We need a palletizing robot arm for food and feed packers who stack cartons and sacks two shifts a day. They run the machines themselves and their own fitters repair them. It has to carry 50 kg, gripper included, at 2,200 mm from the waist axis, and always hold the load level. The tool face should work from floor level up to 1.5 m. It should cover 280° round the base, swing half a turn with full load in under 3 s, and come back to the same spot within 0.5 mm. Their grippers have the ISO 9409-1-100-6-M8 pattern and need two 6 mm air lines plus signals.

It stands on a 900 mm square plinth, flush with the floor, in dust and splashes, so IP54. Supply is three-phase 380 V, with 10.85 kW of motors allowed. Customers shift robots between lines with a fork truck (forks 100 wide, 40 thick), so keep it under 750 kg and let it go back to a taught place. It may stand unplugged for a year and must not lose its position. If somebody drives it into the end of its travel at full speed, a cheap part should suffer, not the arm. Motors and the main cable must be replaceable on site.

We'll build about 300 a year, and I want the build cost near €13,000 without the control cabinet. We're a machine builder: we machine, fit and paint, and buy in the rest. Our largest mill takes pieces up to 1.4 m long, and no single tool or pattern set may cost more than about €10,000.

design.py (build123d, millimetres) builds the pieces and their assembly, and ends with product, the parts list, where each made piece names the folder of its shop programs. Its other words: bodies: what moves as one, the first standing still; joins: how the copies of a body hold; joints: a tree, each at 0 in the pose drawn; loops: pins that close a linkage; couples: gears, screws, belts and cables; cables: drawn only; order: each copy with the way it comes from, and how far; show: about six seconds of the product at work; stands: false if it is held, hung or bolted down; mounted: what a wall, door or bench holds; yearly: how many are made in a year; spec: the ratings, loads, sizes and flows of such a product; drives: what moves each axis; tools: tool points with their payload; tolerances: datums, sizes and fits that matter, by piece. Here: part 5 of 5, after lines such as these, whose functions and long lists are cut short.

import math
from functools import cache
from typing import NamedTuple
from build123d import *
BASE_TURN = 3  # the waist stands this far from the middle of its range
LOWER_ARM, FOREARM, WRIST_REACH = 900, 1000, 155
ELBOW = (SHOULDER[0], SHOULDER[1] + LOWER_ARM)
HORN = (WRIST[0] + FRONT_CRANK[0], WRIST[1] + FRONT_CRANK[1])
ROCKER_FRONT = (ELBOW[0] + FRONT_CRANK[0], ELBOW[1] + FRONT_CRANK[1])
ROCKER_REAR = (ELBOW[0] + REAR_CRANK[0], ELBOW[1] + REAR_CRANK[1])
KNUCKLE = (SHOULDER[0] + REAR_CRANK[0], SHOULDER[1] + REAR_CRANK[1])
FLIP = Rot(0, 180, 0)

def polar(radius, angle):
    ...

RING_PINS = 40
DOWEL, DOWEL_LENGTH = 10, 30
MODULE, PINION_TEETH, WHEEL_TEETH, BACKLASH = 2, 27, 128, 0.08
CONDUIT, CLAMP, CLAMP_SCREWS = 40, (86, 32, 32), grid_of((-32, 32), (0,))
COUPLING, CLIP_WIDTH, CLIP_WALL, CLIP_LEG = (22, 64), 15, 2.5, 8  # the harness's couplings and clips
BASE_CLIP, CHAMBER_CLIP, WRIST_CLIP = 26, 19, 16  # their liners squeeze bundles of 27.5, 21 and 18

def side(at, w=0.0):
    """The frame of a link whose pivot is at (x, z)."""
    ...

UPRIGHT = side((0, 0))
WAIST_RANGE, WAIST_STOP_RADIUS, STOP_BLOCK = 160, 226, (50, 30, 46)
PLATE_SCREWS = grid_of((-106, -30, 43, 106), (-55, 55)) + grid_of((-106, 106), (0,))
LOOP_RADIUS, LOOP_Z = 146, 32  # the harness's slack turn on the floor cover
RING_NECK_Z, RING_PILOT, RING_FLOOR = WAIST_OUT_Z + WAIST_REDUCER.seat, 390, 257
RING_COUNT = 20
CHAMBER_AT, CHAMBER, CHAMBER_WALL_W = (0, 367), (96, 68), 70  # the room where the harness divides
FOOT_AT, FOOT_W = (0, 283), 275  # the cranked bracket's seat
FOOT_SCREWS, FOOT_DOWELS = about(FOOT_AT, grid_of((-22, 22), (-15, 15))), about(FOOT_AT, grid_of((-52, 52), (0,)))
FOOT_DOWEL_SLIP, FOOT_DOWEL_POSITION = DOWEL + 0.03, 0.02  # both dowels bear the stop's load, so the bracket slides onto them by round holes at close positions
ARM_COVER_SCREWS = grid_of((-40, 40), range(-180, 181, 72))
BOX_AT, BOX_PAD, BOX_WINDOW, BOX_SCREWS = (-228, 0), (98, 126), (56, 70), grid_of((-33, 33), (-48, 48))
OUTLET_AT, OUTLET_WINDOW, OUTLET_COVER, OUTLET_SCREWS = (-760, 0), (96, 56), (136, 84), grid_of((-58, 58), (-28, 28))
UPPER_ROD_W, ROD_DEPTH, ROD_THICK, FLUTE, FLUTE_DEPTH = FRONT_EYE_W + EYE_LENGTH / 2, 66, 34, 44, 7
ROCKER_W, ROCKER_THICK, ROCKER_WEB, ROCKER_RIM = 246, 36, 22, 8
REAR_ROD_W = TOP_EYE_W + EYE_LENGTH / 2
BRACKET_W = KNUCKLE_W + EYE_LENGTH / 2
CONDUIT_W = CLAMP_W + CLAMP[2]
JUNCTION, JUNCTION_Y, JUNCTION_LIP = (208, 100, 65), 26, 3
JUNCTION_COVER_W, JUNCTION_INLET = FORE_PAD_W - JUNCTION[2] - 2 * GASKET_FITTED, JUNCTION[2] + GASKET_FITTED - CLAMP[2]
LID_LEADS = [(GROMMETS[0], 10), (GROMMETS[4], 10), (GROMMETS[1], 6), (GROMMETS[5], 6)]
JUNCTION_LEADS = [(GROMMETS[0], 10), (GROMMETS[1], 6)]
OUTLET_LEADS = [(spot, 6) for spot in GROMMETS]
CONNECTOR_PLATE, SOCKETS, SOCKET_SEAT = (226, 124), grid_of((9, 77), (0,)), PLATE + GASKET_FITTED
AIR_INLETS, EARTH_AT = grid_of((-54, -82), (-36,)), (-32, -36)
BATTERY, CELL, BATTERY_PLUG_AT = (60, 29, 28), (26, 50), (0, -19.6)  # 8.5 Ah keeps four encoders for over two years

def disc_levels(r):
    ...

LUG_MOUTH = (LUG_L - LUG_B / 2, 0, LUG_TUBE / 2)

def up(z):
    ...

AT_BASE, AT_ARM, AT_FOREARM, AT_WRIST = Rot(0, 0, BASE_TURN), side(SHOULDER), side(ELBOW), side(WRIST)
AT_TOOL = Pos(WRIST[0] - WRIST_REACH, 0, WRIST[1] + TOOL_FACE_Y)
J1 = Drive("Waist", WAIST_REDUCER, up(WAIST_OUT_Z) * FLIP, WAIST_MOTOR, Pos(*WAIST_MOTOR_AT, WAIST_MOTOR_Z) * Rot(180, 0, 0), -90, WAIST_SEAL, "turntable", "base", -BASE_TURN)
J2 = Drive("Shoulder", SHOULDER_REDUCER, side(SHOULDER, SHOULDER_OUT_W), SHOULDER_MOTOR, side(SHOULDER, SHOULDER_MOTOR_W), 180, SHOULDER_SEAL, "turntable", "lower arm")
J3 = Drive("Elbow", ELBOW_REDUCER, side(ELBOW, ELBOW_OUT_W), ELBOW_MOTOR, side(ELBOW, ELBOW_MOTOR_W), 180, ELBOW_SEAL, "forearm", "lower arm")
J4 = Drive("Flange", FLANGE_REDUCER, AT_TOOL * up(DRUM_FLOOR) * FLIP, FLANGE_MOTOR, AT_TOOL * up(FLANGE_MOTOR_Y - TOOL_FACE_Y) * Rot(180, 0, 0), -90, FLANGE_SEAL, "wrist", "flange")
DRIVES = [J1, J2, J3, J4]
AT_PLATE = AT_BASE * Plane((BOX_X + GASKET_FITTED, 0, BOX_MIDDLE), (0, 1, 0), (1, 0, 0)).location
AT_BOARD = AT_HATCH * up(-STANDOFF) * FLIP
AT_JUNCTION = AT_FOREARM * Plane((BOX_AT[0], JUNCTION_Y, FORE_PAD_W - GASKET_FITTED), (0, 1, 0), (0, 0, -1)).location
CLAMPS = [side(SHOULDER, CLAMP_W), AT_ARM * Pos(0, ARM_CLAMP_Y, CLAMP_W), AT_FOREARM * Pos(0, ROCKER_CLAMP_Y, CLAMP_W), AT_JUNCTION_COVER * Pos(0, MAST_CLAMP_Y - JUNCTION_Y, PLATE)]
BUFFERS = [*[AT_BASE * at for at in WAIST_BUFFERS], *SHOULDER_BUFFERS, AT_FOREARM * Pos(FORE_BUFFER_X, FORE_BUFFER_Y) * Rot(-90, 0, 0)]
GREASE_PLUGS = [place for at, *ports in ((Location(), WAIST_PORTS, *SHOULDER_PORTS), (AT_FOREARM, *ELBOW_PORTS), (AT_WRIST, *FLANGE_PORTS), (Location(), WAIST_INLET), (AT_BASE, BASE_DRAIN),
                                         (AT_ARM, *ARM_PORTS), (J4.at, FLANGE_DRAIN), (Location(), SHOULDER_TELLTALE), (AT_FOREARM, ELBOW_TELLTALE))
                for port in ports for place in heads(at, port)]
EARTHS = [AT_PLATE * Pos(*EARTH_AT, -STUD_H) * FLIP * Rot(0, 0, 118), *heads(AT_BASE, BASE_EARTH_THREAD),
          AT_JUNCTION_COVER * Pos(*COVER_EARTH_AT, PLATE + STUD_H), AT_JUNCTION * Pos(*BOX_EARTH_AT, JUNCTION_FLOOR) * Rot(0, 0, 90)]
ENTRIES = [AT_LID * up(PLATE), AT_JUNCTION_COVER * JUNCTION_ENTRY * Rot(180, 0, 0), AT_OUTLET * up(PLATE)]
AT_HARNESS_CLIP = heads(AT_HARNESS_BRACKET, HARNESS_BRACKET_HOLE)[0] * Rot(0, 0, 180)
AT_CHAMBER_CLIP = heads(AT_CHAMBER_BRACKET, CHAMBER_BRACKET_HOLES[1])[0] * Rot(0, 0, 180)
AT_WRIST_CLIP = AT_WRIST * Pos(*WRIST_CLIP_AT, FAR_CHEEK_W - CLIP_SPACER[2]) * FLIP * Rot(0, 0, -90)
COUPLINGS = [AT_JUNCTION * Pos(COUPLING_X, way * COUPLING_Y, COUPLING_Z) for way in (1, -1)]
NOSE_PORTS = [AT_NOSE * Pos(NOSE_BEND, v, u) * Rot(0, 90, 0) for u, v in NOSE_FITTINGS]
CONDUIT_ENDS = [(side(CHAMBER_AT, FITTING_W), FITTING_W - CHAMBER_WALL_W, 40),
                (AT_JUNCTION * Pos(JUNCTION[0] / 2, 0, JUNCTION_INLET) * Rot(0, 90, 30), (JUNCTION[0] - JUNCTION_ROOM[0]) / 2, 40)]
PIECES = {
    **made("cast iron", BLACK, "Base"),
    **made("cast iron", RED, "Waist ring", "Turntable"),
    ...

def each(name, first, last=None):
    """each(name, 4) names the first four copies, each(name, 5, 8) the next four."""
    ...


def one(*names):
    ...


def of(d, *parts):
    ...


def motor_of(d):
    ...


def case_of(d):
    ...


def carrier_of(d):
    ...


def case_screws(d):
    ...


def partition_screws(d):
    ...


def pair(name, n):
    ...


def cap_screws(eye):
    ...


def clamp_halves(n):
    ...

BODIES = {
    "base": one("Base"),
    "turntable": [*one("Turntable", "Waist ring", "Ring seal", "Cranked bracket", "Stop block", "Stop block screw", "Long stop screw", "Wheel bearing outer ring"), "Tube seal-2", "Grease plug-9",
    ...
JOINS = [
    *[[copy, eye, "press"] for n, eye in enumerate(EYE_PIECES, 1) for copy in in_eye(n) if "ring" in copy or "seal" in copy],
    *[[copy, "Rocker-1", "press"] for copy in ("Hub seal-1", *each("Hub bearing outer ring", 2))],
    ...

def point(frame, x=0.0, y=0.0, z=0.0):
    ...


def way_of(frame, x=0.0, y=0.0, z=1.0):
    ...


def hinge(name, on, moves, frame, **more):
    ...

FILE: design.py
def gear_train(d):
    """Hinges and couples of one drive. Each joint's angle is the turn of its moving side, carrier or case, about -z of the reducer."""
    name, r = d.name.lower(), d.reducer
    sense = 1 if d in (J1, J3) else -1  # at waist and elbow the case turns, and the carrier stands
    shaft = "waist wheel" if d is J1 else f"{name} rotor"
    hinges = [hinge(shaft, d.housing, shaft, d.at * up(-r.length) if d is J1 else d.rotor_at)]
    couples = [{"follows": shaft, "drive": name, "ratio": sense * r.ratio, "between": of(d, "input gear", "reducer carrier"), "unit": True}]
    for k, at in enumerate(d.cranks, 1):
        hinges.append(hinge(f"{name} crank {k}", d.output, f"{name} crank {k}", at * up(-r.front)))
        couples.append({"follows": f"{name} crank {k}", "drive": shaft, "ratio": -RING_PINS / r.ratio, "between": [f"{d.name} crankshaft-{k}", *of(d, "input gear")], "unit": True})
    for k, (way, z) in enumerate(zip((1, -1), disc_levels(r)), 1):
        hinges.append(hinge(f"{name} disc {k}", f"{name} crank 1", f"{name} disc {k}", d.cranks[0] * Pos(way * r.throw, 0, z)))
        couples.append({"follows": f"{name} disc {k}", "drive": name, "ratio": sense * RING_PINS, "between": [f"{d.name} cycloid disc-{k}", *of(d, "reducer case")], "unit": True})
    return hinges, couples


JOINTS = [
    hinge("waist", "base", "turntable", up(RING_NECK_Z), range=[BASE_TURN - WAIST_RANGE, BASE_TURN + WAIST_RANGE]),
    hinge("shoulder", "turntable", "lower arm", J2.at * FLIP, range=[-70, 20]),
    # 65 to 160 degrees between the arms. The controller also keeps the forearm from 50 below level to 30 above,
    # so the elbow has all of its range only across several shoulder angles, not at the one given
    hinge("elbow", "lower arm", "forearm", J3.at * FLIP, range=[-25, 70], after={"shoulder": -40}),
    hinge("wrist pivot", "forearm", "wrist", AT_WRIST * FLIP),
    hinge("flange", "wrist", "flange", J4.at * FLIP, range=[-360, 360]),
    hinge("rocker pivot", "lower arm", "rocker", side(ELBOW, ROCKER_W) * FLIP),
    hinge("knuckle", "turntable", "rear rod", side(KNUCKLE, BRACKET_W) * FLIP),
    hinge("upper rod pivot", "rocker", "upper rod", side(ROCKER_FRONT, ROCKER_W) * FLIP),
    hinge("waist rotor", "turntable", "waist rotor", J1.rotor_at),
    *[joint for d in DRIVES for joint in gear_train(d)[0]],
]
COUPLES = [*[couple for d in DRIVES for couple in gear_train(d)[1]],
           {"follows": "waist rotor", "drive": "waist wheel", "ratio": -WHEEL_TEETH / PINION_TEETH, "between": one("Waist pinion", "Waist wheel")}]


# ---------------------------------------------------------------- harness
def cable(d, *stations, finish="black rubber"):
    """Stations are (body, point) or (body, point, direction); without one, the cable heads from the last point to the next."""
    through = []
    for k, (body, at, *heading) in enumerate(stations):
        before, after = stations[max(k - 1, 0)][1], stations[min(k + 1, len(stations) - 1)][1]
        way = Vector(*heading[0]) if heading else Vector(*after) - Vector(*before)
        through.append([body, list(at), [round(v, 4) for v in way.normalized()]])
    return {"d": d, "finish": finish, "through": through}


def on(body, frame, at, way):
    return body, point(frame, *at), way_of(frame, *way)


def out_of(body, entry, lead):
    """Straight through a cable entry, from inside."""
    spot, _ = lead
    return [on(body, ENTRIES[entry], (*spot, z), (0, 0, 1)) for z in (-10, 24)]


def in_clip(d, x=0.0, y=0.0, z=0.0):
    """A place in a clip's frame, from the middle of its loop."""
    return x - d / 2 - CLIP_LEG, y, z + d / 2 + CLIP_WALL


def slack_turn():
    """The bundle's middle in the base, as (point, heading): through its clip, round under the deck, and in to the tube.
    From the clip on it lies loose, so that 1.2 m of it share the waist's 160 degrees and it draws out through the connector box."""
    clip = [point(AT_BASE.inverse() * AT_HARNESS_CLIP, *in_clip(BASE_CLIP, y=y)) for y in (-CLIP_WIDTH / 2, CLIP_WIDTH / 2)]
    arc = [(32, 78, -0.2), (80, 50, -0.2), *[(angle, LOOP_Z, 0) for angle in (135, 180, 225, 266)]]
    return [*[(tuple(at), (-1, 0, 0)) for at in clip], *[((*polar(LOOP_RADIUS, angle), z), (*polar(1, angle + 90), fall)) for angle, z, fall in arc],
            ((*polar(126, 290), LOOP_Z), (*polar(1, 59), 0)), ((*polar(74, 303), LOOP_Z), (*polar(1, 123), 0)), ((0, 0, 110), (0, 0, 1))]


def up_the_waist(start, spot):
    """From the connector plate to the cable chamber. A lead keeps its place in the bundle, which is `spot` in the tube."""
    offset, ahead, stations = Vector(*spot), Vector(0, 0, 1), []
    for middle, heading in reversed(slack_turn()):
        bend = ahead.cross(Vector(heading))
        if bend.length:
            offset = offset.rotate(Axis((0, 0, 0), bend), ahead.get_angle(Vector(heading)))
        ahead = Vector(heading)
        stations.insert(0, on("base", AT_BASE, offset + middle, heading))
    return on("base", AT_PLATE, start, (0, 0, -1)), *stations, ("turntable", (*spot, 322), (0, 0, 1))


def into_plug(d, power, way):
    """The end of a lead in the side of a motor's plug; way: the side, in the motor's frame."""
    m = d.motor
    x, _, z = m.power_at if power else m.signal_at
    x += 0.52 * m.socket if power else 6 + (0.75 if m.cap else 0.45) * m.socket
    reach = (0.43 if way[1] else 0.55) if power else 0.4
    return on(d.housing, d.motor_at, (x, way[1] * reach * m.socket, z + way[2] * reach * m.socket), [-v for v in way])


def to_conduit(d, start, spot, across, **more):
    """Through the chamber's clip into the conduit's fitting."""
    x, z = across[0], CHAMBER_AT[1] + across[1]
    return cable(d, *up_the_waist(start, spot), ("turntable", (x, point(AT_CHAMBER_CLIP)[1], z), (0, -1, 0)), ("turntable", (x, -90, z), (0, -1, 0)), **more)


def in_box(x, y, z, way=(-1, 0, 0)):
    return on("forearm", AT_JUNCTION, (x, y, z), way)


def from_conduit(y, z):
    return in_box(JUNCTION[0] / 2 + 6, y, JUNCTION_INLET + z)


def at_coupling(n, end, y=0, z=0):
    """A lead's end in the power coupling (0) or the signal one (1), on the conduit's side (1) or the motors' (-1)."""
    return on("forearm", COUPLINGS[n], (end * COUPLING[1] / 2, y, z), (-1, 0, 0))


def to_wrist(k, start, window, *end, **more):
    """Lead k through the junction box's window, the forearm and its outlet, and in a slack bow to the clip on the wrist."""
    (u, v), d = OUTLET_LEADS[k]
    lane, bow = u / 3 - 16, -146 - 9 * (2 - k // 2)
    out, above = polar(d, math.copysign(30 + 60 * (k // 2), v))  # its place in the clip
    held = [on("wrist", AT_WRIST_CLIP, in_clip(WRIST_CLIP, -above, y, out), (0, 1, 0)) for y in (-CLIP_WIDTH / 2, CLIP_WIDTH / 2)]
    return cable(d, *start, in_box(*window, -8, (0, 0, -1)), on("forearm", AT_FOREARM, (BOX_AT[0] - 80, v, lane), (-1, 0, 0)),
                 on("forearm", AT_FOREARM, (OUTLET_AT[0] - u + 50, v, lane), (-1, 0, 0)), *out_of("forearm", 2, OUTLET_LEADS[k]),
                 on("forearm", AT_FOREARM, (OUTLET_AT[0] - u - 36, v, bow), (-1, 0, -0.5)), on("forearm", AT_FOREARM, (80 - FOREARM, v / 2, bow - 26), (-1, 0, 0)),
                 *held, *end, **more)


def nose_end(port):
    return on("wrist", NOSE_PORTS[port], (0, 0, -40), (0, 0, 1)), on("wrist", NOSE_PORTS[port], (0, 0, -14), (0, 0, 1))


def clamped(body, n, way=1):
    return [on(body, CLAMPS[n], (0, y * way, CLAMP[2]), (0, way, 0)) for y in (-18, 18)]


AIR, EARTH = "#2a62b8 plastic", "#9bb428 plastic"
CONDUIT_RUN = cable(  # corrugated, so it bends to two diameters
    CONDUIT, on("turntable", CONDUIT_ENDS[0][0], (0, 0, 6), (0, 0, 1)), on("turntable", CONDUIT_ENDS[0][0], (0, 0, 50), (0, 0, 1)),
    ("turntable", (-4, -240, 379), (-0.1, -1, -0.1)), ("turntable", (-11, -337, 315), (0, -0.4, -0.9)),
    ("turntable", (-75, -359, 217), (-0.9, 0, -0.4)), ("turntable", (-174, -350, 239), (-0.7, 0.1, 0.7)),
    ("turntable", (-200, -CONDUIT_W, 380), (0, 0, 1)), *clamped("lower arm", 0), *clamped("lower arm", 1), *clamped("rocker", 2),
    ("rocker", (-214, -309, 1768), (-0.2, 0.4, 1)), ("rocker", (-293, -153, 1873), (-0.46, 0.89, 0)),
    *clamped("forearm", 3, -1), on("forearm", CONDUIT_ENDS[1][0], (0, 0, 6), (0, 0, -1)))
CABLES = [
    CONDUIT_RUN,
    # J1 and J2: power with brake, then encoder
    cable(10, *up_the_waist((17, 16, -13), (5.2, 7.1)), *out_of("turntable", 0, LID_LEADS[0]), ("turntable", (32, 172, 440)), ("turntable", (70, 122, 522)), into_plug(J1, True, (0, -1, 0))),
    cable(6, *up_the_waist((84, 8, -13), (10.7, 1.2)), *out_of("turntable", 0, LID_LEADS[2]), ("turntable", (44, 190, 430)), ("turntable", (76, 130, 596)), into_plug(J1, False, (0, -1, 0))),
    cable(10, *up_the_waist((15, 2, -13), (-4.8, 7.4)), *out_of("turntable", 0, LID_LEADS[1]), ("turntable", (-90, 230, 410)), ("turntable", (-240, 262, 432)), into_plug(J2, True, (0, 1, 0))),
    cable(6, *up_the_waist((70, -24, -13), (-10.6, 1.9)), *out_of("turntable", 0, LID_LEADS[3]), ("turntable", (-90, 204, 394)), ("turntable", (-226, 222, 430)),
          ("turntable", (-281, 272, 481)), into_plug(J2, False, (0, 0, 1))),
    # into the conduit: a bundle of J3's and J4's power, one of their encoders with the tool's signals, and two air tubes;
    # they aren't drawn inside the conduit
    to_conduit(12, (1, 16, -13), (-5.5, -5.5), (-4.5, 0)),
    to_conduit(9, (72, 18, -13), (7.5, -5.5), (6, 0)),
    to_conduit(6, (*AIR_INLETS[1], SOCKET_SEAT - 14), (1.9, -10.6), (1.9, -6.3), finish=AIR),
    to_conduit(6, (*AIR_INLETS[0], SOCKET_SEAT - 14), (1.9, -0.2), (1.9, 6.3), finish=AIR),
    # out of the conduit: each bundle ends in a coupling, so that the flexing run unplugs at both ends
    cable(12, from_conduit(6, -3), at_coupling(0, 1)), cable(9, from_conduit(-6, -4), at_coupling(1, 1)),
    # J3
    cable(10, at_coupling(0, -1, 0, 3), *out_of("forearm", 1, JUNCTION_LEADS[0]), on("forearm", AT_FOREARM, (-150, -62, -216), (1, 0, 0)), into_plug(J3, True, (0, 1, 0))),
    cable(6, at_coupling(1, -1, 0, 5), *out_of("forearm", 1, JUNCTION_LEADS[1]), on("forearm", AT_FOREARM, (-130, 44, -270), (1, 0, 0)), into_plug(J3, False, (0, -1, 0))),
    # tool air, tool signals and J4
    to_wrist(5, [from_conduit(-3, 9), in_box(-14, -2, 42)], (-56, -2), *nose_end(1), finish=AIR),
    to_wrist(3, [from_conduit(4, 9), in_box(-14, 4, 42)], (-56, 5), *nose_end(0), finish=AIR),
    to_wrist(1, [at_coupling(1, -1, 5, 0)], (-49, -9), *nose_end(3)), to_wrist(0, [at_coupling(1, -1, 0, -5)], (-44, -14), *nose_end(2)),
    to_wrist(4, [at_coupling(0, -1, 0, -5.5)], (-44, 14), on("wrist", AT_WRIST, (-98, 24, -94), (-0.4, 0.5, 0.8)), into_plug(J4, True, (0, 1, 0))),
    to_wrist(2, [at_coupling(1, -1, -5, 0)], (-49, -20), on("wrist", AT_WRIST, (-104, 50, -104), (-0.2, 0.7, 0.65)), into_plug(J4, False, (0, 1, 0))),
    # the battery's lead, long enough to lift the hatch out
    cable(4, on("base", AT_BOARD, (*BATTERY_PLUG_AT, 8), (0, 0, 1)), on("base", AT_PLATE, (-60, 8, -80), (0, 0.3, -1)), on("base", AT_PLATE, (-10, 36, -124), (1, 0, 0)),
          on("base", AT_PLATE, (62, 37, -84), (0.5, 0, 1)), on("base", AT_PLATE, (77, 32, -13), (0, 0, 1))),
    # earth leads from the power socket to the plate and the base, and from the power coupling to the junction box's cover and floor;
    # the base's has the slack to be unscrewed at the socket
    cable(4, on("base", EARTHS[0], LUG_MOUTH, (1, 0, 0)), on("base", AT_PLATE, (-17, 0, -20), (0, 0, -1)), on("base", AT_PLATE, (-12, -20, -42), (0.3, -1, 0)),
          on("base", AT_PLATE, (-3, -37, -13), (0, 0, 1)), finish=EARTH),
    cable(4, on("base", EARTHS[1], LUG_MOUTH, (1, 0, 0.6)), on("base", AT_BASE, (196, -62, 100), (1, 0, -0.1)), on("base", AT_BASE, (244, -16, 118), (0, 1, 0.2)),
          on("base", AT_BASE, (274, 64, 124), (1, 0, 0)), on("base", AT_BASE, (316, 22, 126), (0.6, -0.8, 0)), on("base", AT_PLATE, (6, 30, -13), (0, 0, 1)), finish=EARTH),
    cable(4, on("forearm", EARTHS[2], LUG_MOUTH, (1, 0, 0)), in_box(76, 28, 46, (0, 0.3, -1)), at_coupling(0, 1, 7, 3), finish=EARTH),
    cable(4, on("forearm", EARTHS[3], LUG_MOUTH, (1, 0, 0)), at_coupling(0, 1, 0, -7.5), finish=EARTH),
]

# ---------------------------------------------------------------- order of assembly
ABOVE, BELOW, NEAR, FAR, FRONT, BEHIND = [0, 0, 1], [0, 0, -1], [0, -1, 0], [0, 1, 0], [-1, 0, 0], [1, 0, 0]
OUTSIDE, INSIDE = way_of(AT_PLATE), way_of(AT_PLATE * FLIP)


def put(names, way=None, travel=120):
    return {"put": [names] if isinstance(names, str) else names, **({"from": way, "travel": travel} if way else {})}


def group(name, way, travel, *steps):
    """Built aside, then put in."""
    return {"group": name, "steps": list(steps)}, put("@" + name, way, travel)


def fit_reducer(d, dowel):
    """The dowel is pressed in on the bench, with the carrier's back on an anvil that reaches between the planet gears and spares the main bearings."""
    parts = carrier_of(d) + case_of(d) + each(f"{d.name} crankshaft", 3) + each(f"{d.name} cycloid disc", 2)
    centre = one("Waist input gear", "Gear bearing inner ring", "Gear bearing outer ring") if d is J1 else []
    return *group(f"{d.name.lower()} reducer", way_of(d.at), 250, put(parts + centre), put(dowel, way_of(d.at))), put(case_screws(d), way_of(d.at))


def fit_partition(d):
    return (*group(f"{d.name.lower()} wall", NEAR, 250, put(of(d, "partition")), put(of(d, "partition seal"), FAR)), put(partition_screws(d), NEAR, 250))


def fit_plugs(*numbers):
    return [put(f"Grease plug-{n}", way_of(GREASE_PLUGS[n - 1])) for n in numbers]


def fit_motor(d):
    ahead, back = way_of(d.rotor_at), way_of(d.rotor_at * FLIP)
    return (put(of(d, "motor seal"), back, 350),
            *group(f"{d.name.lower()} motor", back, 450, put(motor_of(d) + of(d, "motor rotor")), put(of(d, "key"), way_of(d.rotor_at, 1, 0, 0)),
                   put(of(d, "pinion" if d is J1 else "input gear"), ahead), put(of(d, "gear screw"), ahead)),
            put(each(f"{d.name} motor screw", 4), back, 350))


def fit_bearings(name, n):
    return [put([f"{name} bearing outer ring-{k}", f"{name} bearing inner ring-{k}"], way) for k, way in ((2 * n - 1, FAR), (2 * n, NEAR))]


def fill_eye(n):
    """A forked eye goes together like a wheel hub: the seals keep the cones in, and the pin slides through them."""
    return *fit_bearings("Pivot", n), put(f"Pivot seal-{n}", FAR), put(f"Pivot seal-{n + 2}", NEAR)


def build_eye(n):
    """A capped eye is finished on the bench: the first cone is pressed on the bare pin, the second slides on and is shimmed, and the seal comes last."""
    (far_cup, near_cup), (pressed, sliding) = pair("Pivot bearing outer ring", n), pair("Pivot bearing inner ring", n)
    return (put(far_cup, FAR), *group(f"pin {n}", FAR, 120, put(f"Pivot pin-{n}"), put(pressed, NEAR)), put([near_cup, sliding], NEAR),
            put(f"Preload shim-{n}", NEAR), put(f"Pin retainer-{2 * n}", NEAR), put(f"Retainer screw-{2 * n}", NEAR),
            put(f"Pivot cap-{n}", NEAR), put(cap_screws(n), NEAR), put(f"Pivot seal-{n}", FAR))


def lock_pin(n):
    return put(f"Pin retainer-{2 * n - 1}", FAR, 60), put(f"Retainer screw-{2 * n - 1}", FAR, 60)


def pin_fork(n, pin):
    return put(pin, NEAR, 250), put(cap_screws(n), NEAR), put(f"Preload shim-{n}", FAR), put(f"Pivot sleeve-{n - 3}", FAR), put(f"Sleeve screw-{n - 3}", FAR)


def fit_clamp(n, way):
    nuts = {"put": pair("Clamp nut", n), "path": [[-20 * v for v in way], [0, 0, 80]]}
    return *[put(half, way, 60) for half in clamp_halves(n)], put(pair("Clamp screw", n), way, 80), nuts


def fit_buffer(n):
    parts = (f"Waist buffer-{n}", f"Buffer screw-{n}") if n < 3 else (f"Buffer-{n - 2}", pair("Buffer bush", n - 2), pair("Buffer screw", n - 1))
    return [put(names, way_of(BUFFERS[n - 1]), 70) for names in parts]


def fit_clip(n, name, at, way, travel):
    """The clip is closed round the harness on the bench, and goes in on its bracket."""
    steps = put(f"{name} bracket-1"), put(f"{name} clip-1", way_of(at)), put(f"Clip screw-{n}", way_of(at)), put(f"Clip nut-{n}", way_of(at * FLIP))
    return *group(f"{name.lower()} anchor", way, travel, *steps), put(pair("Clip bracket screw", n), way, travel)


def fit_entry(n, name):
    return put(f"{name} cable entry-1", FAR), put(each("Cable entry screw", 4 * n - 3, 4 * n), FAR)


ORDER = [
    put("Base-1"), *fit_buffer(1), *fit_buffer(2), *fit_plugs(10), put("Port seal-1", ABOVE),
    *group("waist", ABOVE, 200,
           put("Waist ring-1"), *fit_reducer(J1, "Dowel-4"), put("Tube seal-1", BELOW), put("Waist wheel-1", ABOVE), put(each("Wheel screw", 6), ABOVE),
           put(one("Wheel bearing inner ring", "Wheel bearing outer ring"), ABOVE), put(one("Dowel", "Ring seal"), ABOVE),
           *group("table", ABOVE, 120, put("Turntable-1"), put("Tube seal-2", BELOW), put("Conduit fitting-1", NEAR, 220), put("Conduit nut-1", FAR, 200),
                  put(each("Dowel", 2, 3), NEAR), *fit_plugs(1, 2, 3, 4, 9, 14), *fit_buffer(3), *fit_buffer(4),
                  put("Warning plate-1", FAR), put(each("Warning screw", 2), FAR)),
           put(each("Ring screw", RING_COUNT - 1), BELOW), put("Stop block-1", BELOW), put(one("Long stop screw", "Stop block screw"), BELOW)),
    put(each("Waist carrier screw", 12), BELOW),
    *group("tube", BELOW, 350, put("Cable tube-1"), put("Tube grommet-1", BELOW), put("Tube grommet-2", ABOVE)), put(each("Tube screw", 4), BELOW),
    put("Earth lug-2", BELOW), put("Earth screw-1", BELOW), put("Floor gasket-1", BELOW), put("Floor cover-1", BELOW), put(each("Floor cover screw", 12), BELOW),
    *fit_motor(J1), *fit_partition(J2), *fit_reducer(J2, "Dowel-5"), *fit_motor(J2), *fit_clip(2, "Chamber", AT_CHAMBER_CLIP, FAR, 220),
    put("Lid gasket-1", FAR), put("Chamber lid-1", FAR), put(each("Lid screw", 4), FAR), *fit_entry(1, "Lid"),
    *group("arm", NEAR, 300, put("Lower arm-1"), put(["Arm gasket-1", *each("Port seal", 2, 3)], FAR), put("Arm cover-1", FAR), put(each("Arm cover screw", len(ARM_COVER_SCREWS)), FAR),
           *fit_plugs(11, 12), put("Stop finger-1", FAR), put(each("Finger screw", 2), FAR, 200)),
    put(each("Hub pressure plate", 3), NEAR), put(each("Hub screw", 18) + each("Large hub screw", 6), NEAR),
    *group("fore", FAR, 200,
           put("Forearm-1"), *fit_partition(J3), *fit_reducer(J3, "Dowel-6"), *fit_motor(J3), *fit_plugs(5, 6, 15), put("Warning plate-2", FAR), put(each("Warning screw", 3, 4), FAR), *fill_eye(5), *fit_buffer(5), put("Forearm gasket-1", FAR),
           *group("box", FAR, 120, put("Junction box-1"), put("Conduit fitting-2", ABOVE), put("Conduit nut-2", BELOW, 60), put("Earth lug-4", FAR), put("Earth screw-2", FAR)),
           *group("power link", FAR, 120, put("Power coupling-1"), put("Coupling clip-1", ABOVE)),
           *group("signal link", FAR, 120, put("Signal coupling-1"), put("Coupling clip-2", ABOVE)),
           put(each("Junction box screw", 4), FAR), put("Junction gasket-1", FAR),
           *group("box cover", FAR, 120, put("Junction cover-1"), put("Earth stud-2", NEAR), put("Earth spacer-2", NEAR), put("Earth lug-3", NEAR), put("Earth nut-2", NEAR)),
           put(each("Junction cover screw", 8), FAR), *fit_entry(2, "Junction"), *fit_clamp(4, NEAR),
           put("Outlet gasket-1", FAR), put("Outlet cover-1", FAR), put(each("Outlet cover screw", 4), FAR), *fit_entry(3, "Outlet")),
    put(each("Elbow pressure plate", 3), NEAR), put(each("Elbow carrier screw", 12), NEAR), put("Stub shaft-1", NEAR), put(each("Stub shaft screw", 6), NEAR),

    *group("hand", FRONT, 200,
           put("Wrist housing-1"), *fit_reducer(J4, "Flange dowel-1"), put("Tool flange-1", BELOW), put([*each("Flange carrier screw", 6), "Grease plug-13"], BELOW), *fit_motor(J4),
           *fit_plugs(7, 8), put(each("Zero mark", 2), FRONT), put(each("Zero mark screw", 4), FRONT),
           put("Nose bracket-1", FAR), put(each("Nose bracket screw", 2), FAR), put(each("Air union", 3, 4) + each("Tool socket", 2), FRONT), put(each("Small nut", 3, 6), BEHIND, 40)),
    *pin_fork(5, "Wrist pin-1"), put("Clip spacer-1", FAR), put("Wrist clip-1", FAR), put("Wrist clip screw-1", FAR),
    *group("top rod", NEAR, 300, put("Upper rod-1"), *build_eye(1), put("Striker-1", BELOW), put(each("Striker screw", 2), BELOW)),
    *lock_pin(1),
    *group("crank plate", NEAR, 200, put("Rocker-1"), *fit_bearings("Hub", 1), put("Hub seal-1", FAR), *build_eye(2)),
    put("Preload shim-6", NEAR), put("Hub retainer-1", NEAR), put("Retainer screw-7", NEAR), *lock_pin(2),
    *group("back rod", NEAR, 200,
           put("Cranked bracket-1"), *fill_eye(4), *group("long rod", ABOVE, 120, put("Rear rod-1"), *build_eye(3)), *pin_fork(4, "Knuckle pin-1")),
    put(each("Foot screw", 4), NEAR), *lock_pin(3),
    put(one("Rocker plate", "Hub bracket", "Arm bracket"), NEAR), put(each("Rocker plate screw", 6) + each("Bracket screw", 4), NEAR),
    *fit_clamp(1, NEAR), *fit_clamp(2, NEAR), *fit_clamp(3, NEAR),
    put("Connector gasket-1", OUTSIDE),
    *group("connectors", OUTSIDE, 220,
           put("Connector plate-1"), put("Earth stud-1", INSIDE), put("Earth spacer-1", INSIDE), put(each("Socket gasket", 2) + each("Union seal", 2), OUTSIDE),
           put([*one("Power socket", "Signal socket"), *each("Air union", 2)], OUTSIDE), put(each("Socket screw", 8), OUTSIDE),
           put(["Earth lug-1", *each("Small nut", 2)], INSIDE), put("Earth nut-1", INSIDE), *fit_clip(1, "Harness", AT_HARNESS_CLIP, INSIDE, 200)),
    put(each("Connector plate screw", len(PLATE_SCREWS)), OUTSIDE), put("Hatch gasket-1", OUTSIDE),
    *group("hatch", OUTSIDE, 80,
           put("Battery hatch-1"), put(each("Stand-off", 4), INSIDE),
           *group("board", INSIDE, 60, put("Battery board-1"), put("Battery-1", INSIDE)), put(each("Board screw", 4), INSIDE)),
    put(each("Hatch screw", 4), OUTSIDE),
]

product = {
    "name": "Four-axis palletizing robot, 50 kg, 2200 mm",
    "yearly": 300,
    "pieces": PIECES,
    "bodies": BODIES,
    "joins": JOINS,
    "joints": JOINTS,
    "loops": [{"between": ["rear rod", "rocker"], "at": point(side(ROCKER_REAR, REAR_ROD_W)), "axis": FAR},
              {"between": ["upper rod", "wrist"], "at": point(side(HORN, UPPER_ROD_W)), "axis": FAR}],
    "couples": COUPLES,
    # rated: the motor's torque through its gearing at 80%; peak: 2.5 times that; at top speed the motors run at 2000 to 2700 rpm
    "drives": [{"joint": d.name.lower(), "by": of(d, "motor stator", "motor rotor"), "rated": rated, "peak": 2.5 * rated, "speed": speed, "brake": True}
               for d, rated, speed in ((J1, 1880, 84), (J2, 2940, 70), (J3, 1160, 108), (J4, 154, 198))],
    "tools": [{"on": "Tool flange-1", "at": point(AT_TOOL), "payload_kg": 50}],
    # Rails, each fused in the cabinet (380 V three-phase, 14.8 kVA). The robot works behind a fence, whose gate switch and
    # stop buttons cut the drives and drop the brakes through the cabinet's two-channel stop circuit.
    #   power socket: J1 drive 400 V 9 A (23 A peak) and J2 drive 13 A (33 A), each by 4 x 2.5 + 2 x 0.5 mm2 through the chamber's lid;
    #     J3 drive 7 A (18 A) by 4 x 1.5 + 2 x 0.5 and J4 drive 2 A (5 A) by 6 x 0.5, through the conduit and the junction box's power coupling;
    #     four brake outputs, 24 V 1 A, on the pair in each motor's cable; earth to the connector plate, the base, the junction box, its cover and each motor
    #   signal socket: four encoder inputs, 5 V 0.2 A, three pairs each; tool signals, 24 V 2 A, to the two sockets on the nose;
    #     those of J3, J4 and the tool pass the signal coupling
    #   battery board: 3.6 V 8.5 Ah, 0.1 mA an encoder, spliced to the encoder pairs at the signal socket
    #   air: two 6 mm tubes at 0.5 to 0.7 MPa, from the connector plate to the nose
    "cables": CABLES,
    "order": ORDER,
    "tolerances": {name: {"features": [{"at": point(frame, *spot, w), "size": "H7", "position": FOOT_DOWEL_POSITION} for spot in FOOT_DOWELS]}
                   for name, frame, w in (("Turntable", UPRIGHT, FOOT_W - DOWEL / 2), ("Cranked bracket", Location(), FOOT_W + DOWEL / 2))},
    "show": [{"move": {"shoulder": -50, "elbow": 2}, "seconds": 1.2},
             {"move": {"shoulder": -10, "elbow": 25}, "seconds": 1},
             {"move": {"waist": 100, "flange": 190, "shoulder": 12, "elbow": -5}, "seconds": 1.5},
             {"move": {"shoulder": -65, "elbow": 40, "flange": 100}, "seconds": 1.3},
             {"move": {"shoulder": -15, "elbow": 15}, "seconds": 1},
             {"move": {"waist": 0, "flange": 0, "shoulder": 0, "elbow": 0}, "seconds": 1.5}],
    "stands": False,
    "mounted": ["Base-1"],  # by four M20 anchors; at its lowest the tool face is 90 below the feet
    "spec": {"grams": 640000, "volts": 380, "watts": 10850, "ip": 54, "mates": [["Tool flange-1", "PCD 100"]],
             "loads": [{"on": "Tool flange-1", "newtons": 490, "way": BELOW, "at": point(AT_TOOL)}]},
}
